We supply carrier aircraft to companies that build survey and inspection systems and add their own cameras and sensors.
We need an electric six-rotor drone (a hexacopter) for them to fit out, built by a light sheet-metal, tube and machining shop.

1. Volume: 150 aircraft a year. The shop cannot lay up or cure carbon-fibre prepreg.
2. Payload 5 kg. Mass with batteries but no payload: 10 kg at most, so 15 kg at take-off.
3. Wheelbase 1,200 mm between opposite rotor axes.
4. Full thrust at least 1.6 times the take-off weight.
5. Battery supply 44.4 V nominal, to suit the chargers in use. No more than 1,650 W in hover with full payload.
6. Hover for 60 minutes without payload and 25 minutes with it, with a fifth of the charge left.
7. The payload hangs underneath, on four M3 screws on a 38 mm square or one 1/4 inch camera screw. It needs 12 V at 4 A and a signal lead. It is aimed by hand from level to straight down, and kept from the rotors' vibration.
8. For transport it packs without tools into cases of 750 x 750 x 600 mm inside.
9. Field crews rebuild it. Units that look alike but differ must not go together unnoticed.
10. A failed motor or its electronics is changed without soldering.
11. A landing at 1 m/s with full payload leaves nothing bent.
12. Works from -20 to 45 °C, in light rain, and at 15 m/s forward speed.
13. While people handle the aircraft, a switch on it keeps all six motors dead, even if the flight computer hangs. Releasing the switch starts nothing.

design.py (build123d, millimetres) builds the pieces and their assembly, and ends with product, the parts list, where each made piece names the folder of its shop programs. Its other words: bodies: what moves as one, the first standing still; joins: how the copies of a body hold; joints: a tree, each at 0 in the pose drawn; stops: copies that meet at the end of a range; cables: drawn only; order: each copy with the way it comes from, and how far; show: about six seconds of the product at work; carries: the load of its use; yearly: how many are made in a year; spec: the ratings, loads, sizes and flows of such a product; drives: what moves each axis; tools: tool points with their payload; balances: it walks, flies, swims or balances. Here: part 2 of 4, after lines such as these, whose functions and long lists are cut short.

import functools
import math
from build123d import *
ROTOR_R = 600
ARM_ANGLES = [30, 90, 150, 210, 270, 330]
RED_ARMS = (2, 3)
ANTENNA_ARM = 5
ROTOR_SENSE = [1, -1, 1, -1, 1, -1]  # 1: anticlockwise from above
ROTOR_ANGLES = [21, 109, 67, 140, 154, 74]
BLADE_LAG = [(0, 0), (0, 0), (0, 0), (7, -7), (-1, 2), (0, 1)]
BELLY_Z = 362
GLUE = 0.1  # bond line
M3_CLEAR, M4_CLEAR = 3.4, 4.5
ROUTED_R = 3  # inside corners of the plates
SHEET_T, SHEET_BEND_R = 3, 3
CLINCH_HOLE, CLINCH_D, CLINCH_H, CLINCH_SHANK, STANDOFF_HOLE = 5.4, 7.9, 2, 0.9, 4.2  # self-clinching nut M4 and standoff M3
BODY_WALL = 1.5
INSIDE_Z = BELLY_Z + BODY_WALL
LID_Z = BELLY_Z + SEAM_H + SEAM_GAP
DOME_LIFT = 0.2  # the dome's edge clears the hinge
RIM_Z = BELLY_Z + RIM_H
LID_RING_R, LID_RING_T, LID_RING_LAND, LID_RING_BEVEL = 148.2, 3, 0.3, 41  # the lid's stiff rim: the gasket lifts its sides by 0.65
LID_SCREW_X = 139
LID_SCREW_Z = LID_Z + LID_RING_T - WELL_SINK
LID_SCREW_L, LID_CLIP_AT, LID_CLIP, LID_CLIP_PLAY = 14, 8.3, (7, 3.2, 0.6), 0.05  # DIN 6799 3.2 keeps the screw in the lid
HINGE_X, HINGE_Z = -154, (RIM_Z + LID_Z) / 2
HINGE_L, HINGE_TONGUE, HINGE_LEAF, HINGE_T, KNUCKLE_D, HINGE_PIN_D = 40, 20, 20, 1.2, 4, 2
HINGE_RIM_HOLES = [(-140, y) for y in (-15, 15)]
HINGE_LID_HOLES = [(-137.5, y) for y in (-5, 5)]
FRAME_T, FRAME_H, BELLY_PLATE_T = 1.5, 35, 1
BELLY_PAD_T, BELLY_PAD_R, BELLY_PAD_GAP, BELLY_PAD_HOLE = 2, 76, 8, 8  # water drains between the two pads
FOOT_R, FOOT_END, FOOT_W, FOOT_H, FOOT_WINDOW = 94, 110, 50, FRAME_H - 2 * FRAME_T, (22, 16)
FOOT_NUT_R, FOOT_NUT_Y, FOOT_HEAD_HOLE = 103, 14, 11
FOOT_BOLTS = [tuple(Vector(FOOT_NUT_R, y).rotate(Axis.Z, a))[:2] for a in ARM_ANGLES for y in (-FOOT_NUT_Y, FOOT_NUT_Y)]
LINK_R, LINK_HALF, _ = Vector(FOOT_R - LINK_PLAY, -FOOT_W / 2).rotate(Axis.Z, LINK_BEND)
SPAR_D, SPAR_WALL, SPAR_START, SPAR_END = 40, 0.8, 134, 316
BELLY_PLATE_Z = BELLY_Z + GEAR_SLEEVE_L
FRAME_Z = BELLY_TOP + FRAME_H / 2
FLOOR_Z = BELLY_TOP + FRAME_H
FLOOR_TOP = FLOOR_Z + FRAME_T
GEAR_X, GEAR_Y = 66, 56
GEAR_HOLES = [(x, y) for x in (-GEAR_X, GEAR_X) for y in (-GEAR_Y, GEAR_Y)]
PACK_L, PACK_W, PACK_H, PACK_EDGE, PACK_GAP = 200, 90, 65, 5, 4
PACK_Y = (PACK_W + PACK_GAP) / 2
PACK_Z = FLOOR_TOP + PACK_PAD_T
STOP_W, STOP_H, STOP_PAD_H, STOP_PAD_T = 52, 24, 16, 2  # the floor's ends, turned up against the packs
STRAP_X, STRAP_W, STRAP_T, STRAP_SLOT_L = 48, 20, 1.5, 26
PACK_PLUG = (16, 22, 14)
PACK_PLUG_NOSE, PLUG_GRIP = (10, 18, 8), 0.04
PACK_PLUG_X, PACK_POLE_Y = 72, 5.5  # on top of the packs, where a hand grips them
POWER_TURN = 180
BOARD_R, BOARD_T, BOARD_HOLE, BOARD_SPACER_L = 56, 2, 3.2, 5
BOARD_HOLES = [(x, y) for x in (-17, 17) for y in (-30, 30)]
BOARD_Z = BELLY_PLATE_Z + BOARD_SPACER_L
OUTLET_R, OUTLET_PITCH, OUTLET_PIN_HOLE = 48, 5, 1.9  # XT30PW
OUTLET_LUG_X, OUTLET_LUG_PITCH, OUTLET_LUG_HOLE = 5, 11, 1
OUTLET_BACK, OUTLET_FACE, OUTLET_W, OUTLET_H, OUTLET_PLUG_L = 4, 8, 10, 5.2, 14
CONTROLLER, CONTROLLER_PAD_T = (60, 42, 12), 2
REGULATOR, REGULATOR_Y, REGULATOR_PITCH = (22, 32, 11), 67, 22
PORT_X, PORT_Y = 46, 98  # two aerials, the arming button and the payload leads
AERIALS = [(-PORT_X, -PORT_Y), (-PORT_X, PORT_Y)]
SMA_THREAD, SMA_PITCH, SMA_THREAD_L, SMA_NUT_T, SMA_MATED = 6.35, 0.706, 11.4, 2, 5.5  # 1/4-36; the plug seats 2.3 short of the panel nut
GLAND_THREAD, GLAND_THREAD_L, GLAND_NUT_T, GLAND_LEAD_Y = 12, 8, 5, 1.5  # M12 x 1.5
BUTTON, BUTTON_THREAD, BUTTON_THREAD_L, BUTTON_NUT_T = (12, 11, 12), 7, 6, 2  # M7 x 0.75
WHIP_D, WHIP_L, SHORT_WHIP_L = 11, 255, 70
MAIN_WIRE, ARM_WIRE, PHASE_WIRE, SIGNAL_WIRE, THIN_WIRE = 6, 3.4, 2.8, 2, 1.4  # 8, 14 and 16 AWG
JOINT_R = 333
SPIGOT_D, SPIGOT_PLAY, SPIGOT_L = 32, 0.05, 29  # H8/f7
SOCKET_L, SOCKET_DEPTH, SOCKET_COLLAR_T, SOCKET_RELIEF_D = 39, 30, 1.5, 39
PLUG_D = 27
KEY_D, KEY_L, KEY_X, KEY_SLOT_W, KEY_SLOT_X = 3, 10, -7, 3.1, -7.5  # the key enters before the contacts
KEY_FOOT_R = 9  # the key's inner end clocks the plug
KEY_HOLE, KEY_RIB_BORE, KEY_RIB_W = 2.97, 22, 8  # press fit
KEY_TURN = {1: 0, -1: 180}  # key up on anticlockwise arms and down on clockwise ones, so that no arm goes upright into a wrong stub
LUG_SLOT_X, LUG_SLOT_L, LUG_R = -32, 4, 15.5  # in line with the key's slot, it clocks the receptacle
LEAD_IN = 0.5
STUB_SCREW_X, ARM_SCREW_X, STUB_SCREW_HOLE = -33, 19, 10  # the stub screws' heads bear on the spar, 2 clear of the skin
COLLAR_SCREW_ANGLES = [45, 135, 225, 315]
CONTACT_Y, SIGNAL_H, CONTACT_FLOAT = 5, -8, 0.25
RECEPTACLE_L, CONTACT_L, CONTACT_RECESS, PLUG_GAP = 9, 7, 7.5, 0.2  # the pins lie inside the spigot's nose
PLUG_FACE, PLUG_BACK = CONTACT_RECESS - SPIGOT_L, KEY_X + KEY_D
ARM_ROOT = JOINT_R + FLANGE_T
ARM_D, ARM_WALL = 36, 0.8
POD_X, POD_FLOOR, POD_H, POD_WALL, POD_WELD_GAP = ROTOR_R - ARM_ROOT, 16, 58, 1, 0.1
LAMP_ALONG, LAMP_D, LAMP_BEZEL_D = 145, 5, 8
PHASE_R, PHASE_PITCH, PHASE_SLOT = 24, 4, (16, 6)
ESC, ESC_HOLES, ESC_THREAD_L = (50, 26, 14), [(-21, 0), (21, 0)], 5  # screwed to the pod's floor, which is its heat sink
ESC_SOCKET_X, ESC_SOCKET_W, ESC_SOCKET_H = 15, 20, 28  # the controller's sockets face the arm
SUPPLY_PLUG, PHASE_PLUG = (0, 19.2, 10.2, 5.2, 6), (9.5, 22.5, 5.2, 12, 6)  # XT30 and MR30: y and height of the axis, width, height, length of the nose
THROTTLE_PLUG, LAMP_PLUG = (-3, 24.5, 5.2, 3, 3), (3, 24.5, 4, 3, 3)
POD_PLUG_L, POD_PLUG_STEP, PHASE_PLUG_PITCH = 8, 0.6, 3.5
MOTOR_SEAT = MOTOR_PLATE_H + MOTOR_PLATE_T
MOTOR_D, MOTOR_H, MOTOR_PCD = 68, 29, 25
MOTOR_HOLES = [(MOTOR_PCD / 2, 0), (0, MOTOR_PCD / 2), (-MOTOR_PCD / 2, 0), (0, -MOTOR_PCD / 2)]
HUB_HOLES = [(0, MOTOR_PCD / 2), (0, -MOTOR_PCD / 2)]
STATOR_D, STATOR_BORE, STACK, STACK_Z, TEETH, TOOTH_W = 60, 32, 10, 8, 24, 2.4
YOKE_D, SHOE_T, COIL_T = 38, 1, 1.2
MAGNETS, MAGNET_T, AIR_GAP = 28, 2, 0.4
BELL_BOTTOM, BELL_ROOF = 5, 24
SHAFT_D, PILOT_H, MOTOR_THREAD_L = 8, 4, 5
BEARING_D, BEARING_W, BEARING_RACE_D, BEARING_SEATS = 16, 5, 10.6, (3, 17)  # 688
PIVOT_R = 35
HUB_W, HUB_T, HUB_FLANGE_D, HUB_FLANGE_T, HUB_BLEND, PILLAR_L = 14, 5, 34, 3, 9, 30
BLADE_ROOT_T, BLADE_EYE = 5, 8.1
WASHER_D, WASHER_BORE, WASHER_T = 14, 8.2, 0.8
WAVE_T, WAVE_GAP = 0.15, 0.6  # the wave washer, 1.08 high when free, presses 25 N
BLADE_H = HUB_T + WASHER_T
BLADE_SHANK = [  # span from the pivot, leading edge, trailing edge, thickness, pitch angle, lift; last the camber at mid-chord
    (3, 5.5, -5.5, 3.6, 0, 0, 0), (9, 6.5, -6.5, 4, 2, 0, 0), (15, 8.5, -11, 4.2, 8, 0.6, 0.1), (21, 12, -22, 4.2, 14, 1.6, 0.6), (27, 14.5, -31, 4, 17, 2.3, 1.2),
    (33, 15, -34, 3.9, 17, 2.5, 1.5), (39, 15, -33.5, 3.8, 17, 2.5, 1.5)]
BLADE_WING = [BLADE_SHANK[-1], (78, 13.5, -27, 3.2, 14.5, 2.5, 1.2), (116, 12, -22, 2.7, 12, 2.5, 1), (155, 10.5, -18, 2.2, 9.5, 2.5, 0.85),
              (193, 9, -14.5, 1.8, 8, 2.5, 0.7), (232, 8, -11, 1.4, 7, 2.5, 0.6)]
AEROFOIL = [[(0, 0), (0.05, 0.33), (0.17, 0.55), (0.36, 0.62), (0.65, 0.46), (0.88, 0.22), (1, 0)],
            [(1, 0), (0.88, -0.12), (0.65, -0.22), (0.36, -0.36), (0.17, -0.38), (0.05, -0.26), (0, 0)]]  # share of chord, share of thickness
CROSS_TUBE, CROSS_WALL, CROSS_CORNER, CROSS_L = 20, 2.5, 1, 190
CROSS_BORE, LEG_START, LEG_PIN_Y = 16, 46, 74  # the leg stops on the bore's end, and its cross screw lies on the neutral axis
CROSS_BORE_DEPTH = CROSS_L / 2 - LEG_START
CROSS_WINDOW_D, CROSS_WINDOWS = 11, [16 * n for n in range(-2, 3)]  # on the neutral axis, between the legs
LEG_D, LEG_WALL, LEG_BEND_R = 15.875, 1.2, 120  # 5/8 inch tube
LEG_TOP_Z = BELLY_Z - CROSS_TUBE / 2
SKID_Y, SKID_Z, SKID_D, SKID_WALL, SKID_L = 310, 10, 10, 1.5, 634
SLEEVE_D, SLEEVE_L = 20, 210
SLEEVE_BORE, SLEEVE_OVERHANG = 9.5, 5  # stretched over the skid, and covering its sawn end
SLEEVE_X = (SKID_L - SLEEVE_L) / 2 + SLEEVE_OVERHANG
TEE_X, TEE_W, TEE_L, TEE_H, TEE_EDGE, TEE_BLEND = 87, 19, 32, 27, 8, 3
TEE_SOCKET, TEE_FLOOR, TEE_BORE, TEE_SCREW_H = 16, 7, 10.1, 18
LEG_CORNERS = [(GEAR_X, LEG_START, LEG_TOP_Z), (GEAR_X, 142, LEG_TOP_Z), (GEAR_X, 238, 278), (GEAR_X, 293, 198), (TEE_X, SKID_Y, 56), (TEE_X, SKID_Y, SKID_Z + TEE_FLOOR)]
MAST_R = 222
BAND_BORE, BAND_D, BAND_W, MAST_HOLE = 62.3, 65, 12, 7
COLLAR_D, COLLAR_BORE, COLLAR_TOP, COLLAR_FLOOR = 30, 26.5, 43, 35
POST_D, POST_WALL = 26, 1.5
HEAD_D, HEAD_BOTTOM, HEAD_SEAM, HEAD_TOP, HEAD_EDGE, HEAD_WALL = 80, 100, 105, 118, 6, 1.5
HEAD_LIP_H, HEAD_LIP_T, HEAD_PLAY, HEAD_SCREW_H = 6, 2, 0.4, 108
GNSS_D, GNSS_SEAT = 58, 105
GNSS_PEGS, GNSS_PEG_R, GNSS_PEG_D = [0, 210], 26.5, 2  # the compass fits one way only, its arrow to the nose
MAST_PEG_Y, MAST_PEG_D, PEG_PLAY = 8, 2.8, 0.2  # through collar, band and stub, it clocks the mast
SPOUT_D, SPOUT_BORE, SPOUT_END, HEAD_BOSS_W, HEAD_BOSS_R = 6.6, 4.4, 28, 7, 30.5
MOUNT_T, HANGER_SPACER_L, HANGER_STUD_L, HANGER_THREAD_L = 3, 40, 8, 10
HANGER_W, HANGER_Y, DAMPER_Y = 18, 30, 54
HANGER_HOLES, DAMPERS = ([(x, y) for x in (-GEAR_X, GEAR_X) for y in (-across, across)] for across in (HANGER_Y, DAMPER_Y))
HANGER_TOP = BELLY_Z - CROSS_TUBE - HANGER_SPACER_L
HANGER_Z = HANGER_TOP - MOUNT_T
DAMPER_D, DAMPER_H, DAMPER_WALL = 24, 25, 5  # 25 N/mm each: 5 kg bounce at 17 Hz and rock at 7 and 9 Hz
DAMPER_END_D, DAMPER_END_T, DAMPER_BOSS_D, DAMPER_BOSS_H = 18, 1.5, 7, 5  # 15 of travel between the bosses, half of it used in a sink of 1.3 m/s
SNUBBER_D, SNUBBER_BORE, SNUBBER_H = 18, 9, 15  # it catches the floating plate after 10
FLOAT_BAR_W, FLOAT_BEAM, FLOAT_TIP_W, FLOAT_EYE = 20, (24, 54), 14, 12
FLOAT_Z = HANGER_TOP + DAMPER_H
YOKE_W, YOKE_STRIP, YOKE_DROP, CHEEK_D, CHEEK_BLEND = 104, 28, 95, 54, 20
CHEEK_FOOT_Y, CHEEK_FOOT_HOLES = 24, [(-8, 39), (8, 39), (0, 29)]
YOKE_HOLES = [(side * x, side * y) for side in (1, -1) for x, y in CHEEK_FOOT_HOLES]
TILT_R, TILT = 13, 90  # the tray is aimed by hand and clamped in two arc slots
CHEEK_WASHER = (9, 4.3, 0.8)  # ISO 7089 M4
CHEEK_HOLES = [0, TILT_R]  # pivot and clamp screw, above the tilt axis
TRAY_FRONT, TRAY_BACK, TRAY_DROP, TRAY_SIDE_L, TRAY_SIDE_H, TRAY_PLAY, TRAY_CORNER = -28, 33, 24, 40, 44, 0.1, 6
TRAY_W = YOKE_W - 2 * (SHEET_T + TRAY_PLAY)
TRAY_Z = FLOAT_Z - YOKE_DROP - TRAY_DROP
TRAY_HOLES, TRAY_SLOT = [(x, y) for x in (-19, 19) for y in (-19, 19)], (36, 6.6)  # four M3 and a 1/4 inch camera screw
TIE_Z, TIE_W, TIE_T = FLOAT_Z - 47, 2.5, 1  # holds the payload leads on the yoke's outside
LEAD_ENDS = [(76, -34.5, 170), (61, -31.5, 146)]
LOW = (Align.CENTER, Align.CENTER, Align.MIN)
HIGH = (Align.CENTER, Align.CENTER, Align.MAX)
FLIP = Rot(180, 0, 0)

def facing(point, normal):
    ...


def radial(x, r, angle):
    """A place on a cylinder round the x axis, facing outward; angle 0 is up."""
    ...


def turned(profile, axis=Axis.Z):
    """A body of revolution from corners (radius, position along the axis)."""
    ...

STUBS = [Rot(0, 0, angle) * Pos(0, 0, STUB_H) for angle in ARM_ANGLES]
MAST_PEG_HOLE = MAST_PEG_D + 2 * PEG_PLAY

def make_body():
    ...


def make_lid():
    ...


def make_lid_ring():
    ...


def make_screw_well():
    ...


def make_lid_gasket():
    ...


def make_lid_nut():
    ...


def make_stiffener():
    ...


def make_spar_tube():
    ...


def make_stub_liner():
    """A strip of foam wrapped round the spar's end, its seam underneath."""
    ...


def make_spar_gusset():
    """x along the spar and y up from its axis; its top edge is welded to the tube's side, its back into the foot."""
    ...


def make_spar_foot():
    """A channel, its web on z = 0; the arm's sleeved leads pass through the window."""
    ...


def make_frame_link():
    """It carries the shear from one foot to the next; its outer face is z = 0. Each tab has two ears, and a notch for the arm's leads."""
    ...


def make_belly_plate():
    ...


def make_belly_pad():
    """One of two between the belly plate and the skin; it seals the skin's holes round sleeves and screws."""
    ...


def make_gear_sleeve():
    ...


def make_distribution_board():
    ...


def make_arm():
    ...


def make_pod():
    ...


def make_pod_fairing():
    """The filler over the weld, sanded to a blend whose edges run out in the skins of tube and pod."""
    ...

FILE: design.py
# ---------------------------------------------------------------- landing gear

CROSS_ENDS = [facing((0, side * CROSS_L / 2, 0), (0, side, 0)) for side in (1, -1)]


def make_cross_tube():
    with BuildPart() as tube:
        with BuildSketch(Plane.XZ):
            RectangleRounded(CROSS_TUBE, CROSS_TUBE, CROSS_CORNER)
            Rectangle(CROSS_TUBE - 2 * CROSS_WALL, CROSS_TUBE - 2 * CROSS_WALL, mode=Mode.SUBTRACT)
        extrude(amount=CROSS_L / 2, both=True)
        with Locations(*CROSS_ENDS):
            CounterSinkHole(CROSS_BORE / 2, CROSS_BORE / 2 + LEAD_IN, CROSS_BORE_DEPTH, 90)
        with GridLocations(0, 2 * GEAR_Y, 1, 2):
            Hole(M4_CLEAR / 2)
        with GridLocations(0, 2 * LEG_PIN_Y, 1, 2):
            Cylinder(M3_CLEAR / 2, 2 * CROSS_TUBE, rotation=(0, 90, 0), mode=Mode.SUBTRACT)
        with Locations(*[(0, y) for y in CROSS_WINDOWS]):
            Cylinder(CROSS_WINDOW_D / 2, 2 * CROSS_TUBE, rotation=(0, 90, 0), mode=Mode.SUBTRACT)
        with GridLocations(0, 2 * HANGER_Y, 1, 2):
            Cylinder(2, CROSS_TUBE, align=HIGH, mode=Mode.SUBTRACT)
    return tube.part


LEG_PATH = [Vector(corner) - Vector(GEAR_X, 0, LEG_TOP_Z) for corner in LEG_CORNERS]  # from the middle of the cross tube
LEG_SCREW = LEG_PATH[-1] + Vector(0, 0, TEE_SCREW_H - TEE_FLOOR)


@functools.cache
def make_right_leg():
    with BuildPart() as leg:
        with BuildLine() as path:
            FilletPolyline(LEG_PATH, radius=LEG_BEND_R)
        with BuildSketch(Plane(LEG_PATH[0], z_dir=(0, 1, 0))):
            Circle(LEG_D / 2)
            Circle(LEG_D / 2 - LEG_WALL, mode=Mode.SUBTRACT)
        sweep(path=path.line)
        with Locations((0, GEAR_Y)):
            Cylinder(M4_CLEAR / 2, 2 * LEG_D, mode=Mode.SUBTRACT)
        with Locations((0, LEG_PIN_Y)):
            Cylinder(M3_CLEAR / 2, 2 * LEG_D, rotation=(0, 90, 0), mode=Mode.SUBTRACT)
        with Locations(LEG_SCREW):
            Cylinder(M3_CLEAR / 2, 2 * LEG_D, rotation=(90, 0, 0), mode=Mode.SUBTRACT)
    return leg.part


def make_left_leg():
    return mirror(make_right_leg(), Plane.YZ)


def tee_outline(run_out=0):
    """The tee seen from the side, its three ends run_out longer."""
    with BuildSketch() as outline:
        Rectangle(TEE_L + 2 * run_out, TEE_W)
        Rectangle(TEE_W, TEE_H + run_out, align=(Align.CENTER, Align.MIN))
        fillet([v for v in outline.vertices() if abs(abs(v.X) - TEE_W / 2) + abs(v.Y - TEE_W / 2) < 0.01], TEE_BLEND)
    return outline.sketch


TEE_ENDS = [facing((side * TEE_L / 2, 0, 0), (side, 0, 0)) for side in (1, -1)]


def make_skid_tee():
    outline = tee_outline()
    with BuildPart() as tee:
        with BuildSketch(Plane.XZ):
            add(outline)
        extrude(amount=TEE_W / 2, both=True)
        sides = [e for e in tee.edges() if abs(e.center().Y) > TEE_W / 2 - 0.01]
        fillet([e for e in sides if abs(e.center().X) < TEE_L / 2 - 0.01 and e.center().Z < TEE_H - 0.01], TEE_EDGE)
        with Locations((0, 0, TEE_H)):
            CounterSinkHole(TEE_SOCKET / 2, TEE_SOCKET / 2 + LEAD_IN, TEE_H - TEE_FLOOR, 90)
        with Locations(*TEE_ENDS):
            CounterSinkHole(TEE_BORE / 2, TEE_BORE / 2 + LEAD_IN, TEE_L, 90)
        with Locations((0, 0, 0), (0, 0, TEE_SCREW_H)):
            Cylinder(M3_CLEAR / 2, 2 * TEE_W, rotation=(90, 0, 0), mode=Mode.SUBTRACT)
    return tee.part


def make_skid():
    with BuildPart() as skid:
        with BuildSketch(Plane.YZ):
            Circle(SKID_D / 2)
            Circle(SKID_D / 2 - SKID_WALL, mode=Mode.SUBTRACT)
        extrude(amount=SKID_L / 2, both=True)
        with GridLocations(2 * TEE_X, 0, 2, 1):
            Cylinder(M3_CLEAR / 2, 2 * SKID_D, rotation=(90, 0, 0), mode=Mode.SUBTRACT)
    return skid.part


def make_skid_sleeve():
    with BuildPart() as sleeve:
        with BuildSketch(Plane.YZ):
            Circle(SLEEVE_D / 2)
            Circle(SLEEVE_BORE / 2, mode=Mode.SUBTRACT)
        extrude(amount=SLEEVE_L / 2, both=True)
    return sleeve.part


# ---------------------------------------------------------------- satellite antenna

def make_antenna_band():
    with BuildPart() as band:
        with BuildSketch(Plane.YZ):
            Circle(BAND_D / 2)
            Circle(BAND_BORE / 2, mode=Mode.SUBTRACT)
        extrude(amount=BAND_W / 2, both=True)
        Cylinder(MAST_HOLE / 2, BAND_D, align=LOW, mode=Mode.SUBTRACT)
        with Locations((0, MAST_PEG_Y)):
            Cylinder(MAST_PEG_HOLE / 2, BAND_D, align=LOW, mode=Mode.SUBTRACT)
    return band.part


SADDLE_R = BAND_D / 2 + GLUE / 2
COLLAR_FOOT = math.sqrt(SADDLE_R ** 2 - (COLLAR_D / 2) ** 2) + LEAD_IN


def make_antenna_collar():
    bore = COLLAR_BORE / 2
    blank = turned([(MAST_HOLE / 2, COLLAR_FOOT), (COLLAR_D / 2, COLLAR_FOOT), (COLLAR_D / 2, COLLAR_TOP - LEAD_IN), (COLLAR_D / 2 - LEAD_IN, COLLAR_TOP),
                    (bore + LEAD_IN, COLLAR_TOP), (bore, COLLAR_TOP - LEAD_IN), (bore, COLLAR_FLOOR), (MAST_HOLE / 2, COLLAR_FLOOR)])
    with BuildPart() as collar:
        add(blank)
        Cylinder(SADDLE_R, 2 * COLLAR_D, rotation=(0, 90, 0), mode=Mode.SUBTRACT)
        with Locations((0, MAST_PEG_Y)):
            Hole((MAST_PEG_D + PEG_PLAY) / 2, 2 * COLLAR_TOP)
    return collar.part


def make_antenna_housing():
    post, lip, seat = POST_D / 2, HEAD_D / 2 - HEAD_WALL - HEAD_PLAY, GNSS_PEG_R + GNSS_PEG_D / 2 + 0.5
    floor, top = HEAD_BOTTOM + HEAD_WALL, HEAD_SEAM + HEAD_LIP_H
    with BuildPart() as housing:
        with BuildSketch(Plane.XZ) as section:
            Polygon((SPOUT_BORE / 2, SPOUT_END), (SPOUT_D / 2, SPOUT_END), (SPOUT_D / 2, COLLAR_FLOOR), (post - LEAD_IN, COLLAR_FLOOR), (post, COLLAR_FLOOR + LEAD_IN),
                    (post, HEAD_BOTTOM), (HEAD_D / 2, HEAD_BOTTOM), (HEAD_D / 2, HEAD_SEAM), (lip, HEAD_SEAM), (lip, top), (lip - HEAD_LIP_T, top),
                    (lip - HEAD_LIP_T, floor), (seat, floor), (seat, GNSS_SEAT), (2 * GNSS_PEG_R - seat, GNSS_SEAT), (2 * GNSS_PEG_R - seat, floor), (post - POST_WALL, floor),
                    (post - POST_WALL, COLLAR_FLOOR + POST_WALL), (SPOUT_BORE / 2, COLLAR_FLOOR + POST_WALL), align=None)
            fillet([section.vertices().sort_by_distance(corner)[0] for corner in ((post, HEAD_BOTTOM), (HEAD_D / 2, HEAD_BOTTOM))], HEAD_EDGE - 2)
        revolve(axis=Axis.Z)
        with Locations((0, MAST_PEG_Y, SPOUT_END)):
            Cylinder(MAST_PEG_D / 2, COLLAR_FLOOR - SPOUT_END, align=LOW)
        with Locations(*[Rot(0, 0, a) * Pos(GNSS_PEG_R, 0, GNSS_SEAT) for a in GNSS_PEGS]):
            Cylinder(GNSS_PEG_D / 2, 2 * GNSS_PEG_D - 1, align=LOW)
        with Locations((0, 0, floor)), PolarLocations(HEAD_BOSS_R, 2, 90):
            Box(lip - HEAD_LIP_T / 2 - HEAD_BOSS_R, HEAD_BOSS_W, top - floor, align=(Align.MIN, Align.CENTER, Align.MIN))
        with Locations((0, 0, HEAD_SCREW_H)):
            Cylinder(0.85, HEAD_D, rotation=(90, 0, 0), mode=Mode.SUBTRACT)  # pilots for two 2.2 screws
    return housing.part


def make_antenna_cap():
    with BuildPart() as cap:
        with Locations((0, 0, HEAD_SEAM)):
            Cylinder(HEAD_D / 2, HEAD_TOP - HEAD_SEAM, align=LOW)
        fillet(cap.edges().sort_by(Axis.Z)[-1], HEAD_EDGE)
        offset(amount=-HEAD_WALL, openings=cap.faces().sort_by(Axis.Z)[0])
        with Locations((0, 0, HEAD_SCREW_H)):
            Cylinder(1.25, 2 * HEAD_D, rotation=(90, 0, 0), mode=Mode.SUBTRACT)
    return cap.part


# ---------------------------------------------------------------- payload mount

def make_hanger_plate():
    """One of two, each under a cross tube."""
    with BuildPart() as plate:
        with BuildSketch():
            SlotCenterToCenter(2 * DAMPER_Y, HANGER_W, rotation=90)
            for y in (HANGER_Y, DAMPER_Y):
                with GridLocations(0, 2 * y, 1, 2):
                    Circle(M4_CLEAR / 2, mode=Mode.SUBTRACT)
        extrude(amount=MOUNT_T)
    return plate.part


def make_floating_plate():
    """An H: a tapered beam over each cheek, ending in a damper's seat and an eye round the spacer."""
    (inner, outer), bar, seat, tip = FLOAT_BEAM, FLOAT_BAR_W / 2, YOKE_STRIP / 2, FLOAT_TIP_W / 2
    with BuildPart() as plate:
        with BuildSketch() as outline:
            Polygon((0, 0), (bar, 0), (bar, inner), (seat, inner), (GEAR_X, DAMPER_Y - tip), (GEAR_X, DAMPER_Y + tip), (seat, outer), (0, outer), align=None)
            SlotCenterPoint((GEAR_X, (HANGER_Y + DAMPER_Y) / 2), (GEAR_X, DAMPER_Y), HANGER_W)
            for corner in ((bar, inner), (GEAR_X - HANGER_W / 2, DAMPER_Y - tip)):
                fillet(outline.vertices().sort_by_distance(corner)[0], ROUTED_R)
            mirror(about=Plane.YZ)
            mirror(about=Plane.XZ)
            for holes, d in ((DAMPERS, M4_CLEAR), (HANGER_HOLES, FLOAT_EYE), (YOKE_HOLES, M3_CLEAR)):
                with Locations(*holes):
                    Circle(d / 2, mode=Mode.SUBTRACT)
        extrude(amount=MOUNT_T)
    return plate.part


def make_snubber():
    with BuildPart() as snubber:
        Cylinder(SNUBBER_D / 2, SNUBBER_H, align=LOW)
        Hole(SNUBBER_BORE / 2)
    return snubber.part


def channel(width, height, thickness=SHEET_T, radius=SHEET_BEND_R):
    """A sheet bent to a U along x, its outer floor on z = 0."""
    with BuildPart() as bent:
        with BuildSketch(Plane.YZ):
            RectangleRounded(width, 2 * height, radius + thickness, align=(Align.CENTER, Align.MIN))
            with Locations((0, thickness)):
                RectangleRounded(width - 2 * thickness, 3 * height, radius, align=(Align.CENTER, Align.MIN), mode=Mode.SUBTRACT)
        extrude(amount=width, both=True)
    return bent.part


def cheek_outline():
    """A side of the yoke, from its foot at y = 0 to the round cheek. Its slot runs both ways, so that one cheek serves either side."""
    with BuildLine() as arc:
        CenterArc((0, YOKE_DROP), TILT_R, 270 - TILT, 2 * TILT)
    with BuildSketch() as outline:
        Rectangle(YOKE_STRIP, YOKE_DROP, align=(Align.CENTER, Align.MIN))
        with Locations((0, YOKE_DROP)):
            Circle(CHEEK_D / 2)
        fillet([v for v in outline.vertices() if 0 < v.Y < YOKE_DROP - 1], CHEEK_BLEND)
        with Locations((0, YOKE_DROP)):
            Circle(M4_CLEAR / 2, mode=Mode.SUBTRACT)
        SlotArc(arc.line.edge(), M4_CLEAR, mode=Mode.SUBTRACT)
    return outline.sketch


def make_yoke_cheek():
    bent, side = channel(YOKE_W, YOKE_DROP + CHEEK_D), cheek_outline()
    with BuildPart() as cheek:
        add(bent)
        with BuildSketch(Plane.XZ.offset(-CHEEK_FOOT_Y)):
            add(side)
        extrude(amount=-YOKE_W, mode=Mode.INTERSECT)
        with Locations(*CHEEK_FOOT_HOLES):
            Hole(M3_CLEAR / 2)
    return cheek.part


def tray_side():
    """A side of the tray, from its underside at y = 0."""
    with BuildSketch() as outline:
        Rectangle(TRAY_SIDE_L, TRAY_SIDE_H, align=(Align.CENTER, Align.MIN))
        fillet(outline.vertices().group_by(Axis.Y)[-1], 2 * TRAY_CORNER)
        with Locations(*[(0, TRAY_DROP + z) for z in CHEEK_HOLES]):
            Circle(M4_CLEAR / 2, mode=Mode.SUBTRACT)
    return outline.sketch


def tray_floor():
    """The tray's flat floor, which ends short of the bends."""
    with BuildSketch() as outline:
        with Locations(((TRAY_FRONT + TRAY_BACK) / 2, 0)):
            RectangleRounded(TRAY_BACK - TRAY_FRONT, TRAY_W - 2 * (SHEET_BEND_R + 2 * SHEET_T), TRAY_CORNER)
        Rectangle(TRAY_SIDE_L, TRAY_W - 2 * (SHEET_BEND_R + SHEET_T))
        SlotOverall(*TRAY_SLOT, mode=Mode.SUBTRACT)
        with Locations(*TRAY_HOLES):
            Circle(M3_CLEAR / 2, mode=Mode.SUBTRACT)
    return outline.sketch


def make_camera_tray():
    bent, side, floor = channel(TRAY_W, TRAY_SIDE_H), tray_side(), tray_floor()
    with BuildPart() as tray:
        add(bent)
        with BuildSketch(Plane.XZ):
            add(side)
        extrude(amount=TRAY_W, both=True, mode=Mode.INTERSECT)
        Box(TRAY_W, TRAY_W - 2 * (SHEET_BEND_R + SHEET_T), TRAY_SIDE_H, mode=Mode.SUBTRACT)
        extrude(floor, SHEET_T)
    return tray.part


# ---------------------------------------------------------------- bought: motor and blades

def make_motor_base():
    top = BEARING_SEATS[1] + BEARING_W
    hub = turned([(BEARING_D / 2, 0), (STATOR_BORE / 2 + 1, 0), (STATOR_BORE / 2 + 1, STACK_Z), (STATOR_BORE / 2, STACK_Z), (STATOR_BORE / 2, STACK_Z + STACK),
                  (BEARING_D / 2 + 2, STACK_Z + STACK), (BEARING_D / 2 + 2, top), (BEARING_D / 2, top), (BEARING_D / 2, BEARING_SEATS[1]), (BEARING_D / 2 - 1, BEARING_SEATS[1]),
                  (BEARING_D / 2 - 1, BEARING_SEATS[0] + BEARING_W), (BEARING_D / 2, BEARING_SEATS[0] + BEARING_W)])
    with BuildPart() as base:
        add(hub)
        with Locations(*MOTOR_HOLES):
            Cylinder(1.5, MOTOR_THREAD_L + 1, align=LOW, mode=Mode.SUBTRACT)
        with PolarLocations(MOTOR_PCD / 2, 4, 45):
            Hole(2.2)
    return base.part


def make_motor_stator():
    with BuildPart() as stator:
        with BuildSketch(Plane.XY.offset(STACK_Z)):
            Circle(STATOR_D / 2)
            Circle(STATOR_D / 2 - SHOE_T, mode=Mode.SUBTRACT)
            with PolarLocations(STATOR_D / 2, TEETH, 180 / TEETH):
                Rectangle(4 * SHOE_T, 2 * SHOE_T, mode=Mode.SUBTRACT)
            with PolarLocations(STATOR_D / 2 - SHOE_T / 2, TEETH):
                Rectangle((STATOR_D - YOKE_D) / 2, TOOTH_W, align=(Align.MAX, Align.CENTER))
            Circle(YOKE_D / 2)
            Circle(STATOR_BORE / 2, mode=Mode.SUBTRACT)
        extrude(amount=STACK)
    return stator.part


def make_motor_windings():
    inner, outer = YOKE_D / 2 + 0.5, STATOR_D / 2 - SHOE_T - 0.5
    with BuildPart() as coil:
        with BuildSketch(Plane.YZ.offset(inner)):
            Rectangle(TOOTH_W + 2 * COIL_T, STACK + 4 * COIL_T)
            Rectangle(TOOTH_W, STACK, mode=Mode.SUBTRACT)
        extrude(amount=outer - inner)
    with BuildPart() as windings:
        with BuildSketch(Plane.XY.offset(STACK_Z - 3 * COIL_T)):  # the wires from coil to coil
            Circle(PHASE_R + 2)
            Circle(PHASE_R - 2, mode=Mode.SUBTRACT)
        extrude(amount=2 * COIL_T)
        with Locations((0, 0, STACK_Z + STACK / 2)), PolarLocations(0, TEETH):
            add(coil.part)
    return windings.part


def make_motor_magnets():
    inner = STATOR_D / 2 + AIR_GAP
    with BuildPart() as magnets:
        with BuildSketch(Plane.XY.offset(STACK_Z - 1)):
            Circle(inner + MAGNET_T)
            Circle(inner, mode=Mode.SUBTRACT)
            with PolarLocations(inner, MAGNETS):
                Rectangle(1.6 * MAGNET_T, 1.2, mode=Mode.SUBTRACT)
        extrude(amount=STACK + 2)
    return magnets.part


def make_motor_bell():
    outer, inner, seat, boss = MOTOR_D / 2, STATOR_D / 2 + AIR_GAP + MAGNET_T, HUB_FLANGE_D / 2, BEARING_SEATS[1] + BEARING_W
    cup = turned([(inner, BELL_BOTTOM), (outer, BELL_BOTTOM), (outer, MOTOR_H - 3.5), (outer - 1.5, MOTOR_H - 2), (seat + 2, MOTOR_H - 1), (seat, MOTOR_H),
                  (SHAFT_D / 2, MOTOR_H), (SHAFT_D / 2, boss), (BEARING_RACE_D / 2, boss), (BEARING_RACE_D / 2, BELL_ROOF - 1), (seat, BELL_ROOF - 1),
                  (seat + 2, BELL_ROOF + 1.5), (inner, BELL_ROOF + 1.5)])
    with BuildPart() as bell:
        add(cup)
        with Locations((0, 0, BELL_ROOF - 2.5)), PolarLocations(outer, 12):  # cooling slots
            Box(8, 11, 2.5, mode=Mode.SUBTRACT)
        with Locations(*[(x, y, MOTOR_H) for x, y in HUB_HOLES]):
            Cylinder(1.5, MOTOR_H - BELL_ROOF + 1, align=HIGH, mode=Mode.SUBTRACT)
    return bell.part


def make_motor_shaft():
    r, top, groove = SHAFT_D / 2, MOTOR_H + PILOT_H, BEARING_SEATS[0]
    return turned([(0, 1), (r, 1), (r, groove - 0.9), (r - 0.5, groove - 0.9), (r - 0.5, groove), (r, groove), (r, MOTOR_H), (r - 0.02, MOTOR_H),
                   (r - 0.02, top - LEAD_IN), (r - LEAD_IN, top), (0, top)])


def ring(outside, bore, height):
    with BuildPart() as part:
        Cylinder(outside / 2, height, align=LOW)
        Hole(bore / 2)
    return part.part


def make_motor_clip():
    with BuildPart() as clip:
        with BuildSketch(Plane.XY.offset(BEARING_SEATS[0])):
            Circle(BEARING_RACE_D / 2)
            Circle(SHAFT_D / 2 - 0.5, mode=Mode.SUBTRACT)
            Rectangle(SHAFT_D, 2, align=(Align.MIN, Align.CENTER), mode=Mode.SUBTRACT)
        extrude(amount=-0.8)
    return clip.part


@functools.cache
def make_anticlockwise_blade():
    with BuildPart() as blade:
        for rows in (BLADE_SHANK, BLADE_WING):
            for span, lead, trail, thickness, pitch, lift, camber in rows:
                with BuildSketch(Plane((span, 0, BLADE_ROOT_T / 2 + lift), x_dir=(0, 1, 0), z_dir=(1, 0, 0))):
                    with BuildLine():
                        for side in AEROFOIL:
                            Spline([Vector(lead + (trail - lead) * u, thickness * v + 4 * camber * u * (1 - u)).rotate(Axis.Z, pitch) for u, v in side])
                    make_face()
            loft()
        Cylinder(HUB_W / 2, BLADE_ROOT_T, align=LOW)
        Hole(BLADE_EYE / 2)
    return blade.part


def make_clockwise_blade():
    return mirror(make_anticlockwise_blade(), Plane.XZ)


# ---------------------------------------------------------------- bought: electrics

def case(size, edge=2):
    with BuildPart() as part:
        with BuildSketch():
            RectangleRounded(size[0], size[1], edge)
        extrude(amount=size[2])
        chamfer(part.edges().group_by(Axis.Z)[-1], edge / 3)
    return part.part


def plug_nose(width, height, grow=0):
    """The section of a pod plug's nose: two corners are cut, so that it enters one way only."""
    with BuildSketch() as section:
        Rectangle(width - 2 * POD_PLUG_STEP + grow, height - 2 * POD_PLUG_STEP + grow)
        chamfer(section.vertices().group_by(Axis.X if width > height else Axis.Y)[0], min(width, height) / 5)
    return section.sketch


def pod_plug(y, z, width, height, nose):
    """From the face of its socket, in the pod's frame."""
    face, section = Plane((ESC_SOCKET_X, y, z), x_dir=(0, 1, 0), z_dir=(1, 0, 0)), plug_nose(width, height, PLUG_GRIP)
    with BuildPart() as plug:
        with BuildSketch(face):
            RectangleRounded(width, height, POD_PLUG_STEP)
        extrude(amount=-POD_PLUG_L)
        with BuildSketch(face):
            add(section)
        extrude(amount=nose)
    return plug.part

def make_speed_controller():
    length, width, height = ESC
    sockets = [(Plane((ESC_SOCKET_X, y, z - POD_WALL), x_dir=(0, 1, 0), z_dir=(1, 0, 0)), plug_nose(w, h), nose)
               for y, z, w, h, nose in (SUPPLY_PLUG, PHASE_PLUG, THROTTLE_PLUG, LAMP_PLUG)]
    with BuildPart() as esc:
        Box(length, width, 2, align=LOW)  # cooling plate
        with Locations((0, 0, 2)), GridLocations(7.5, 14, 6, 2):
            Box(6, 7, 1.5, align=LOW)  # transistors
        with Locations((0, 0, 3.5)):
            Box(length, width, 2, align=LOW)  # board
        with Locations((4 - length / 2, 0, 5.5)):
            Box(8, width - 8, height - 5.5, align=LOW)  # potted regulator
        with Locations((length / 2, width / 2, 5.5)):
            Box(length / 2 - ESC_SOCKET_X, ESC_SOCKET_W, ESC_SOCKET_H - 5.5, align=(Align.MAX, Align.MAX, Align.MIN))
        for face, section, depth in sockets:
            with BuildSketch(face):
                add(section)
            extrude(amount=depth + LEAD_IN, mode=Mode.SUBTRACT)
        with Locations((-4, 0, 10)), GridLocations(0, 12, 1, 2):
            Cylinder(5, 20, rotation=(0, 90, 0))  # capacitors
        with Locations(*ESC_HOLES):
            Cylinder(3, ESC_THREAD_L, align=LOW)
            Cylinder(1.5, ESC_THREAD_L, align=LOW, mode=Mode.SUBTRACT)
    return esc.part


CONTACTS = [((CONTACT_Y, 0), 4), ((-CONTACT_Y, 0), 4), *(((y, SIGNAL_H), 1.5) for y in (-3, 0, 3))]


def make_arm_receptacle():
    """Its flange lies on the socket's floor, its lug in the socket's slot, and its boss reaches into the spigot's nose."""
    seat, boss, flange, c = (PLUG_D - GLUE) / 2, PLUG_D / 2 - PLUG_GAP, SPIGOT_D / 2 - 1, LEAD_IN
    collar, face = SOCKET_DEPTH - SPIGOT_L - PLUG_GAP, SOCKET_DEPTH + PLUG_FACE - PLUG_GAP
    insert = turned([(0, -RECEPTACLE_L), (seat, -RECEPTACLE_L), (seat, 0), (flange, 0), (flange, collar), (boss, collar), (boss, face - c), (boss - c, face), (0, face)], Axis.X)
    with BuildPart() as receptacle:
        add(insert)
        Box(KEY_D, KEY_D, LUG_R, align=(Align.MAX, Align.CENTER, Align.MIN))
        for (y, z), d in CONTACTS:
            with Locations(facing((face, y, z), (1, 0, 0))):
                CounterSinkHole(d / 2 + CONTACT_FLOAT, d / 2 + CONTACT_FLOAT + c / 2, CONTACT_L + 1, 90)
    return receptacle.part


def make_arm_plug():
    """Its shoulder lies on the spigot's rib, and its slot takes the key's inner end."""
    seat, boss, shoulder = (PLUG_D - GLUE) / 2, KEY_RIB_BORE / 2 - GLUE, KEY_X - KEY_RIB_W / 2
    insert = turned([(0, PLUG_FACE), (seat, PLUG_FACE), (seat, shoulder), (boss, shoulder), (boss, PLUG_BACK - LEAD_IN), (boss - LEAD_IN, PLUG_BACK), (0, PLUG_BACK)], Axis.X)
    with BuildPart() as plug:
        add(insert)
        with Locations((KEY_X - KEY_D / 2 - LEAD_IN, 0, KEY_FOOT_R - PLUG_GAP)):
            Box(KEY_RIB_W, KEY_SLOT_W, KEY_L, align=(Align.MIN, Align.CENTER, Align.MIN), mode=Mode.SUBTRACT)
        with BuildSketch(Plane.YZ.offset(PLUG_FACE)):
            for place, d in CONTACTS:
                with Locations(place):
                    Circle(d / 2)
        extrude(amount=-CONTACT_L)
        chamfer(plug.edges().group_by(Axis.X)[0], LEAD_IN)
    return plug.part


def make_arm_lamp():
    return turned([(0, -6), (LAMP_D / 2, -6), (LAMP_D / 2, 0), (LAMP_BEZEL_D / 2, 0), (LAMP_BEZEL_D / 2, 0.8), (LAMP_D / 2, 1.6), (0, 2)])


def make_battery():
    with BuildPart() as pack:
        Box(PACK_L, PACK_W, PACK_H, align=LOW)
        fillet(pack.edges(), PACK_EDGE)
        with Locations((PACK_PLUG_X, 0, PACK_H)):
            Box(*PACK_PLUG_NOSE, align=HIGH, mode=Mode.SUBTRACT)
    return pack.part


def make_battery_plug():
    with BuildPart() as plug:
        Box(*PACK_PLUG, align=LOW)
        chamfer(plug.edges().group_by(Axis.Z)[-1], 2)
        Box(*Vector(PACK_PLUG_NOSE) + (PLUG_GRIP, PLUG_GRIP, 0), align=HIGH)
    return plug.part


def make_battery_strap():
    height = PACK_Z + PACK_H - FLOOR_Z
    with BuildPart() as strap:
        for grow, mode in ((STRAP_T, Mode.ADD), (0, Mode.SUBTRACT)):
            with BuildSketch(Plane.YZ) as loop:
                with Locations((0, height / 2)):
                    Rectangle(PACK_W + 2 * grow, height + 2 * grow)
                fillet(loop.vertices().group_by(Axis.Y)[-1], PACK_EDGE + grow)
            extrude(amount=STRAP_W / 2, both=True, mode=mode)
        with Locations((0, 0, height + STRAP_T)):
            Box(STRAP_W + 6, 12, 2.5, align=LOW)  # buckle
    return strap.part


def make_flight_controller():
    shell = case(CONTROLLER, 4)
    with BuildPart() as controller:
        add(shell)
        with Locations((0, 0, CONTROLLER[2])):
            Box(CONTROLLER[0] / 2, CONTROLLER[1] / 2, 0.6, mode=Mode.SUBTRACT)
    return controller.part


def make_regulator():
    shell = case(REGULATOR)
    with BuildPart() as regulator:
        add(shell)
        with Locations((0, 0, REGULATOR[2])), GridLocations(4, 0, 4, 1):
            Box(2, REGULATOR[1], 5, mode=Mode.SUBTRACT)  # between the fins
        with GridLocations(0, REGULATOR_PITCH, 1, 2):
            Cylinder(1.5, 5, align=LOW, mode=Mode.SUBTRACT)
    return regulator.part


def make_arm_outlet():
    """Socket and plug, from the middle between the two power pins."""
    with BuildPart() as outlet:
        with Locations((-OUTLET_BACK, 0, 0)):
            Box(OUTLET_BACK + OUTLET_FACE, OUTLET_W, OUTLET_H, align=(Align.MIN, Align.CENTER, Align.MIN))
        with Locations((OUTLET_FACE, 0, 0.4)):
            Box(OUTLET_PLUG_L, OUTLET_W - 1, OUTLET_H - 0.8, align=(Align.MIN, Align.CENTER, Align.MIN))
        with Locations((OUTLET_LUG_X, 0, 0)):
            Box(2, OUTLET_LUG_PITCH + OUTLET_LUG_HOLE, OUTLET_H / 2, align=LOW)
        for x, pitch, d in ((0, OUTLET_PITCH, OUTLET_PIN_HOLE), (OUTLET_LUG_X, OUTLET_LUG_PITCH, OUTLET_LUG_HOLE)):
            with Locations((x, 0, 0)), GridLocations(0, pitch, 1, 2):
                Cylinder(d / 2 - 0.1, BOARD_T + 1, align=HIGH)
    return outlet.part


def make_aerial_socket():
    with BuildPart() as socket:
        with BuildSketch():
            RegularPolygon(4, 6, major_radius=False)
        extrude(amount=7)
        Cylinder(SMA_THREAD / 2, SMA_THREAD_L, align=HIGH)
    return socket.part


def whip(length):
    r, bore = WHIP_D / 2, SMA_THREAD / 2
    return turned([(bore, 0), (r - 1, 0), (r - 1, -10), (r, -11), (r, 2 - length), (r - 2, -length), (0, -length), (0, -SMA_MATED), (bore, -SMA_MATED)])


def make_arming_button():
    with BuildPart() as button:
        Box(*BUTTON, align=LOW)
        Cylinder(BUTTON_THREAD / 2, BUTTON_THREAD_L, align=HIGH)
        Cylinder(2, BUTTON_THREAD_L + 4, align=HIGH)
    return button.part


def make_cable_gland():
    with BuildPart() as gland:
        Cylinder(7, 19, align=HIGH)
        fillet(gland.edges().sort_by(Axis.Z)[0], 3)
        for top, height in ((0, 3), (-6, 8)):  # body and cap nut
            with BuildSketch(Plane.XY.offset(top)):
                RegularPolygon(7.5, 6, major_radius=False, rotation=90)
            extrude(amount=-height)
        Cylinder(GLAND_THREAD / 2, GLAND_THREAD_L, align=LOW)
        Cylinder(3.5, GLAND_THREAD_L, align=LOW, mode=Mode.SUBTRACT)
        with GridLocations(0, 2 * GLAND_LEAD_Y, 1, 2):
            Hole(SIGNAL_WIRE / 2 + GLUE)
    return gland.part


def make_cable_tie():
    """Drawn shut round a cheek's strip and the two leads on its outside, which is y = 0."""
    strip, leads = YOKE_STRIP / 2, SIGNAL_WIRE + 2 * GLUE
    with BuildSketch() as bundle:
        Polygon((-strip, SHEET_T), (-strip, 0), (-2 * GLAND_LEAD_Y, -leads), (2 * GLAND_LEAD_Y, -leads), (strip, 0), (strip, SHEET_T), align=None)
    with BuildPart() as tie:
        with BuildSketch():
            offset(bundle.sketch, TIE_T)
            add(bundle.sketch, mode=Mode.SUBTRACT)
        extrude(amount=TIE_W / 2, both=True)
        with Locations((strip, SHEET_T / 2, 0)):
            Box(3.5, TIE_W + 2, TIE_W + 2, align=(Align.MIN, Align.CENTER, Align.CENTER))  # ratchet head
    return tie.part


def make_gnss_module():
    with BuildPart() as module:
        Cylinder(GNSS_D / 2, 1.6, align=LOW)
        Box(25, 25, 6, align=LOW)  # patch aerial
        Box(16, 12, 2.5, align=HIGH)  # receiver and compass
        with Locations(*[Rot(0, 0, a) * Pos(GNSS_PEG_R, 0) for a in GNSS_PEGS]):
            Hole((GNSS_PEG_D + PEG_PLAY) / 2)
    return module.part


# ---------------------------------------------------------------- bought: hardware

HEADS = {("button", 3): (5.7, 1.65, 2), ("button", 4): (7.6, 2.2, 2.5), ("cap", 4): (7, 4, 3), ("button", 2.2): (4.2, 1.8, 1.5)}  # across, high, key


@functools.cache
def screw(d, length, head="button"):
    across, high, key = HEADS[head, d]
    with BuildPart() as part:
        with BuildSketch(Plane.XZ):
            with BuildLine():
                Polyline((key * 0.6, high), (0, high), (0, -length), (d * 0.38, -length), (d / 2, d * 0.12 - length), (d / 2, 0), (across / 2, 0), (across / 2, high * 0.15))
                if head == "cap":
                    Polyline((across / 2, high * 0.15), (across / 2, high * 0.9), (across * 0.45, high), (key * 0.6, high))
                else:
                    RadiusArc((across / 2, high * 0.15), (key * 0.6, high), -across * 0.6)
            make_face()
        revolve(axis=Axis.Z)
        with BuildSketch(Plane.XY.offset(high)):
            RegularPolygon(key / 2, 6, major_radius=False)
        extrude(amount=-high * 0.6, mode=Mode.SUBTRACT)
    return part.part


def hexagon(d, flats, height, collar=0):
    """A standoff or a plain nut, or with a collar a nylon-insert nut."""
    with BuildPart() as part:
        with BuildSketch():
            RegularPolygon(flats / 2, 6, major_radius=False)
        extrude(amount=height)
        if collar:
            Cylinder(flats * 0.46, height + collar, align=LOW)
        Hole(d / 2)
    return part.part


def pillar(d, flats, height, stud, depth):
    """A male-female standoff, its stud below z = 0."""
    with BuildPart() as part:
        with BuildSketch():
            RegularPolygon(flats / 2, 6, major_radius=False)
        extrude(amount=height)
        Cylinder(d / 2, stud, align=HIGH)
        with Locations((0, 0, height)):
            Hole(d / 2, depth)
    return part.part


def make_clinch_nut():
    return turned([(2, -CLINCH_SHANK), (CLINCH_HOLE / 2, -CLINCH_SHANK), (CLINCH_HOLE / 2, 0), (CLINCH_D / 2, 0), (CLINCH_D / 2, CLINCH_H), (2, CLINCH_H)])


def make_lid_screw():
    plain, groove = screw(4, LID_SCREW_L, "cap"), ring(*LID_CLIP[:2], LID_CLIP[2] + LID_CLIP_PLAY)
    with BuildPart() as captive:
        add(plain)
        with Locations((0, 0, -LID_CLIP_AT)):
            add(groove, mode=Mode.SUBTRACT)
    return captive.part


def make_lid_clip():
    outside, groove, thickness = LID_CLIP
    with BuildPart() as clip:
        with BuildSketch():
            Circle(outside / 2)
            Circle(groove / 2, mode=Mode.SUBTRACT)
            Rectangle(outside, 0.85 * groove, align=(Align.MIN, Align.CENTER), mode=Mode.SUBTRACT)
        extrude(amount=thickness)
    return clip.part


def make_wave_washer():
    swing = (WAVE_GAP - WAVE_T) / 2
    rims = [Edge.make_spline([Vector(d / 2, 0, swing + swing * math.cos(math.radians(3 * a))).rotate(Axis.Z, a) for a in range(0, 360, 10)], periodic=True)
            for d in (WASHER_BORE, WASHER_D)]
    with BuildPart() as washer:
        extrude(Face.make_surface_from_curves(*rims), amount=WAVE_T, dir=(0, 0, 1))
    return washer.part


def make_key_pin():
    return turned([(0, 0), (KEY_D / 2 - 0.3, 0), (KEY_D / 2, 0.3), (KEY_D / 2, KEY_L - 0.3), (KEY_D / 2 - 0.3, KEY_L), (0, KEY_L)])


def o_ring(bore, cord):
    with BuildPart() as seal:
        Torus((bore + cord) / 2, cord / 2)
    return seal.part


def make_damper_end():
    flange, boss = DAMPER_END_D / 2, DAMPER_BOSS_D / 2
    return turned([(2, 0), (flange, 0), (flange, DAMPER_END_T), (boss, DAMPER_END_T), (boss, DAMPER_BOSS_H), (2, DAMPER_BOSS_H)])


def make_damper_rubber():
    """A hollow barrel."""
    with BuildPart() as rubber:
        with BuildSketch(Plane.XZ):
            for wall, floor, mode in ((0, DAMPER_END_T, Mode.ADD), (DAMPER_WALL, 2 * DAMPER_END_T, Mode.SUBTRACT)):
                low, high = (DAMPER_END_D / 2 - wall, floor), (DAMPER_END_D / 2 - wall, DAMPER_H - floor)
                with BuildLine():
                    ThreePointArc(low, (DAMPER_D / 2 - wall, DAMPER_H / 2), high)
                    Polyline(high, (DAMPER_BOSS_D / 2, high[1]), (DAMPER_BOSS_D / 2, floor), low)
                make_face(mode=mode)
        revolve(axis=Axis.Z)
    return rubber.part


def make_hinge_frame():
    with BuildPart() as leaf:
        with Locations((0, 0, RIM_Z - HINGE_Z)):
            Box(HINGE_LEAF, HINGE_L, HINGE_T, align=(Align.MIN, Align.CENTER, Align.MIN))
        Cylinder(KNUCKLE_D / 2, HINGE_L, rotation=(90, 0, 0))
        Box(3 * HINGE_LEAF, HINGE_TONGUE + 0.2, 2 * KNUCKLE_D, mode=Mode.SUBTRACT)
        Cylinder(HINGE_PIN_D / 2, HINGE_L, rotation=(90, 0, 0))
        with Locations(*[(x - HINGE_X, y) for x, y in HINGE_RIM_HOLES]):
            Hole(M3_CLEAR / 2)
    return leaf.part


def make_hinge_tongue():
    with BuildPart() as leaf:
        with Locations((0, 0, LID_Z - HINGE_Z)):
            Box(HINGE_LEAF, HINGE_TONGUE, HINGE_T, align=(Align.MIN, Align.CENTER, Align.MAX))
        Cylinder(KNUCKLE_D / 2, HINGE_TONGUE, rotation=(90, 0, 0))
        Cylinder(HINGE_PIN_D / 2 + 0.03, HINGE_L, rotation=(90, 0, 0), mode=Mode.SUBTRACT)
        with Locations(*[(x - HINGE_X, y) for x, y in HINGE_LID_HOLES]):
            Hole(M3_CLEAR / 2)
    return leaf.part


# ---------------------------------------------------------------- places

ARMS = range(len(ARM_ANGLES))
SPOKES = [Pos(0, 0, BELLY_Z) * stub for stub in STUBS]
JOINTS = [spoke * Pos(JOINT_R, 0, 0) for spoke in SPOKES]
COUPLINGS = [joint * Rot(KEY_TURN[sense], 0, 0) for joint, sense in zip(JOINTS, ROTOR_SENSE)]
FOOT_PLACES = [Rot(0, 0, a) * Pos(FOOT_R, 0, FRAME_Z) * Rot(0, 90, 0) * Rot(0, 0, 90) for a in ARM_ANGLES]
ROOTS = [spoke * Pos(ARM_ROOT, 0, 0) for spoke in SPOKES]
PODS = [spoke * Pos(ROTOR_R, 0, POD_FLOOR) for spoke in SPOKES]
MOTORS = [pod * Pos(0, 0, MOTOR_SEAT) for pod in PODS]
BELLS = [MOTORS[k] * Rot(0, 0, ROTOR_ANGLES[k] - ARM_ANGLES[k]) for k in ARMS]
HUBS = [bell * Pos(0, 0, MOTOR_H) for bell in BELLS]
PIVOTS = [hub * Rot(0, 0, turn) * Pos(PIVOT_R, 0, 0) for hub in HUBS for turn in (0, 180)]
BLADES = [pivot * Pos(0, 0, BLADE_H) * Rot(0, 0, BLADE_LAG[n // 2][n % 2]) for n, pivot in enumerate(PIVOTS)]
MAST = SPOKES[ANTENNA_ARM] * Pos(MAST_R, 0, 0)
RIB_ANGLES = [angle - 30 for angle in ARM_ANGLES]
LINK_PLACES = [Rot(0, 0, a) * Pos(LINK_R, 0, FRAME_Z) * Rot(0, -90, 0) for a in RIB_ANGLES]
STUB_SCREWS = [joint * radial(STUB_SCREW_X, SPAR_D / 2, a) for joint in JOINTS for a in COLLAR_SCREW_ANGLES]
ARM_SCREWS = [joint * radial(ARM_SCREW_X, ARM_D / 2, a) for joint in JOINTS for a in COLLAR_SCREW_ANGLES]
HEAD_SCREWS = [MAST * Pos(0, 0, HEAD_SCREW_H) * radial(0, HEAD_D / 2, a) for a in (90, 270)]
FEET = [(x, y) for y in (SKID_Y, -SKID_Y) for x in (TEE_X, -TEE_X)]
TEE_SCREWS = [facing((x, y + math.copysign(TEE_W / 2, y), SKID_Z + h), (0, y, 0)) for x, y in FEET for h in (0, TEE_SCREW_H)]
CHEEK_SCREWS = [facing((0, side * YOKE_W / 2, FLOAT_Z - YOKE_DROP + z), (0, side, 0)) for side in (1, -1) for z in CHEEK_HOLES]
LEG_SCREWS = [facing((x + math.copysign(CROSS_TUBE / 2, x), y, LEG_TOP_Z), (x, 0, 0)) for x in (-GEAR_X, GEAR_X) for y in (-LEG_PIN_Y, LEG_PIN_Y)]
GUSSETS = [Pos(0, y, 0) * Rot(90, 0, 0) for y in (SPAR_D / 2 + FRAME_T, -SPAR_D / 2)]
FOOT_NUTS = [Pos(x, side * (FOOT_H / 2 - FRAME_T), FOOT_NUT_R - FOOT_R) * Rot(90 * side, 0, 0) for side in (1, -1) for x in (-FOOT_NUT_Y, FOOT_NUT_Y)]
PACK_PADS = [Pos(0, 0, z) * Rot(0, 0, a) * turn for z, turn in ((FLOOR_TOP, Location()), (PACK_Z, FLIP)) for a in (0, 180)]
STOP_PADS = [Rot(0, 0, a) * Pos(PACK_L / 2, 0, FLOOR_Z + STOP_H - STOP_PAD_H / 2) * Rot(0, 90, 0) for a in (0, 180)]
WHIP_Z = INSIDE_Z - SMA_THREAD_L + SMA_MATED
WHITE_ARMS = [k for k in ARMS if k not in RED_ARMS]
POWER = Rot(0, 0, POWER_TURN)
PACKS = [Pos(0, y, PACK_Z) * POWER for y in (PACK_Y, -PACK_Y)]
LEAD_WAYS = [(1, 0, -1.6), (0.2, 0, -1)]


def at(points, z, turn=Location()):
    return [Pos(x, y, z) * turn for x, y in points]


def each(places, inner):
    return [place * local for place in places for local in inner]


def copies(places, piece):
    return [place * piece for place in places]


if __name__ == "__main__":
    arm, pod, fairing = make_arm(), make_pod(), make_pod_fairing()
    m3_nut, damper_end, regulator = hexagon(3, 5.5, 2.4, 1.6), make_damper_end(), make_regulator()
    assembly = Compound(children=[
        Pos(0, 0, BELLY_Z) * make_body(),  # Body-1
        *copies([Pos(0, 0, BELLY_Z) * Rot(0, 0, a) * Rot(90, 0, 0) for a in RIB_ANGLES], make_stiffener()),  # Stiffener
        Pos(0, 0, BELLY_PLATE_Z) * make_belly_plate(),  # Belly plate-1
        *copies([Rot(0, 0, a) * Pos(0, 0, BELLY_PLATE_Z - BELLY_PAD_T) for a in (0, 180)], make_belly_pad()),  # Belly pad
        *copies(at(GEAR_HOLES, BELLY_Z), make_gear_sleeve()),  # Gear sleeve
        *copies(SPOKES, make_spar_tube()),  # Spar tube
        *copies(SPOKES, make_stub_liner()),  # Stub liner
        *copies(each(SPOKES, GUSSETS), make_spar_gusset()),  # Spar gusset
        *copies(FOOT_PLACES, make_spar_foot()),  # Spar foot
        *copies(each(FOOT_PLACES, FOOT_NUTS), make_clinch_nut()),  # Foot nut
        *copies(at(FOOT_BOLTS, BELLY_PLATE_Z, FLIP), screw(4, 8)),  # Foot screw
        *copies(LINK_PLACES, make_frame_link()),  # Frame link
        Pos(0, 0, LID_Z + DOME_LIFT) * make_lid(),  # Lid-1
        Pos(0, 0, LID_Z) * make_lid_ring(),  # Lid ring-1
        Pos(LID_SCREW_X, 0, LID_Z + LID_RING_T) * make_screw_well(),  # Screw well-1
        Pos(0, 0, RIM_Z) * make_lid_gasket(),  # Lid gasket-1
        Pos(LID_SCREW_X, 0, RIM_Z - BODY_WALL) * make_lid_nut(),  # Lid nut-1
        Pos(LID_SCREW_X, 0, LID_SCREW_Z) * make_lid_screw(),  # Lid screw-1
        Pos(LID_SCREW_X, 0, LID_SCREW_Z - LID_CLIP_AT) * make_lid_clip(),  # Lid clip-1
        Pos(HINGE_X, 0, HINGE_Z) * make_hinge_frame(),  # Hinge frame-1
        Pos(HINGE_X, 0, HINGE_Z) * make_hinge_tongue(),  # Hinge tongue-1
        *copies(at(HINGE_RIM_HOLES, RIM_Z + HINGE_T), screw(3, 8)),  # Hinge screw
        *copies(at(HINGE_RIM_HOLES, RIM_Z - BODY_WALL, FLIP), m3_nut),  # Hinge nut
        *copies(at(HINGE_LID_HOLES, LID_Z - HINGE_T, FLIP), screw(3, 10)),  # Tongue screw
        *copies(at(HINGE_LID_HOLES, LID_Z + LID_RING_T), m3_nut),  # Tongue nut
        *copies(at([(-GEAR_X, 0), (GEAR_X, 0)], LEG_TOP_Z), make_cross_tube()),  # Cross tube
        *copies([Rot(0, 0, a) * Pos(GEAR_X, 0, LEG_TOP_Z) for a in (0, 180)], make_right_leg()),  # Right leg
        *copies([Rot(0, 0, a) * Pos(-GEAR_X, 0, LEG_TOP_Z) for a in (0, 180)], make_left_leg()),  # Left leg
        *copies(at(FEET, SKID_Z), make_skid_tee()),  # Skid tee
        *copies(at([(0, SKID_Y), (0, -SKID_Y)], SKID_Z), make_skid()),  # Skid
        *copies([Pos(math.copysign(SLEEVE_X, x), y, SKID_Z) for x, y in FEET], make_skid_sleeve()),  # Skid sleeve
        *copies(TEE_SCREWS, screw(3, 25)),  # Tee screw
        *copies(each(TEE_SCREWS, [Pos(0, 0, -TEE_W) * FLIP]), m3_nut),  # Tee nut
        *copies(LEG_SCREWS, screw(3, 25)),  # Leg screw
        *copies(each(LEG_SCREWS, [Pos(0, 0, -CROSS_TUBE) * FLIP]), m3_nut),  # Leg nut
        *copies(at(GEAR_HOLES, BELLY_Z - CROSS_TUBE, FLIP), screw(4, 35, "cap")),  # Leg bolt
        *copies(at(HANGER_HOLES, BELLY_Z - CROSS_TUBE, FLIP), pillar(4, 7, HANGER_SPACER_L, HANGER_STUD_L, HANGER_THREAD_L)),  # Hanger spacer
        *copies(at(HANGER_HOLES, HANGER_Z, FLIP), screw(4, 10, "cap")),  # Hanger bolt
        *copies(at([(-GEAR_X, 0), (GEAR_X, 0)], HANGER_Z), make_hanger_plate()),  # Hanger plate
        *copies(at(HANGER_HOLES, HANGER_TOP), make_snubber()),  # Snubber
        *copies(at(DAMPERS, HANGER_TOP) + at(DAMPERS, FLOAT_Z, FLIP), damper_end),  # Damper end
        *copies(at(DAMPERS, HANGER_TOP), make_damper_rubber()),  # Damper rubber
        *copies(at(DAMPERS, HANGER_Z, FLIP) + at(DAMPERS, FLOAT_Z + MOUNT_T), screw(4, 8)),  # Damper screw
        Pos(0, 0, FLOAT_Z) * make_floating_plate(),  # Floating plate-1
        *copies([Pos(0, 0, FLOAT_Z) * Rot(0, 0, a) * FLIP for a in (0, 180)], make_yoke_cheek()),  # Yoke cheek
        *copies(at(YOKE_HOLES, FLOAT_Z + MOUNT_T), screw(3, 12)),  # Yoke screw
        *copies(at(YOKE_HOLES, FLOAT_Z - SHEET_T, FLIP), m3_nut),  # Yoke nut
        Pos(0, 0, TRAY_Z) * make_camera_tray(),  # Camera tray-1
        *copies(CHEEK_SCREWS, ring(*CHEEK_WASHER)),  # Cheek washer
        *copies(each(CHEEK_SCREWS, [Pos(0, 0, CHEEK_WASHER[2])]), screw(4, 16)),  # Cheek screw
        *copies(each(CHEEK_SCREWS, [Pos(0, 0, -2 * SHEET_T - TRAY_PLAY) * FLIP]), hexagon(4, 7, 3.2, 1.8)),  # Cheek nut
        Pos(0, -YOKE_W / 2, TIE_Z) * make_cable_tie(),  # Cable tie-1
        Pos(PORT_X, -PORT_Y, BELLY_Z) * make_cable_gland(),  # Cable gland-1
        Pos(PORT_X, -PORT_Y, INSIDE_Z) * hexagon(GLAND_THREAD, 17, GLAND_NUT_T),  # Gland nut-1
        facing(LEAD_ENDS[0], LEAD_WAYS[0]) * case((6, 10, 18), 1.5),  # Payload power plug-1
        facing(LEAD_ENDS[1], LEAD_WAYS[1]) * case((13, 6, 11), 1),  # Payload signal plug-1
        *copies(at(AERIALS, INSIDE_Z), make_aerial_socket()),  # Aerial socket
        *copies(at(AERIALS, BELLY_Z, FLIP), hexagon(SMA_THREAD, 8, SMA_NUT_T)),  # Aerial nut
        Pos(*AERIALS[0], WHIP_Z) * whip(WHIP_L),  # Data aerial-1
        Pos(*AERIALS[1], WHIP_Z) * whip(SHORT_WHIP_L),  # Control aerial-1
        Pos(PORT_X, PORT_Y, INSIDE_Z) * make_arming_button(),  # Arming button-1
        Pos(PORT_X, PORT_Y, BELLY_Z) * FLIP * hexagon(BUTTON_THREAD, 10, BUTTON_NUT_T),  # Button nut-1
        *copies(at(BOARD_HOLES, BELLY_PLATE_Z), ring(STANDOFF_HOLE, 3, BOARD_SPACER_L)),  # Board spacer
        POWER * Pos(0, 0, BOARD_Z) * make_distribution_board(),  # Distribution board-1
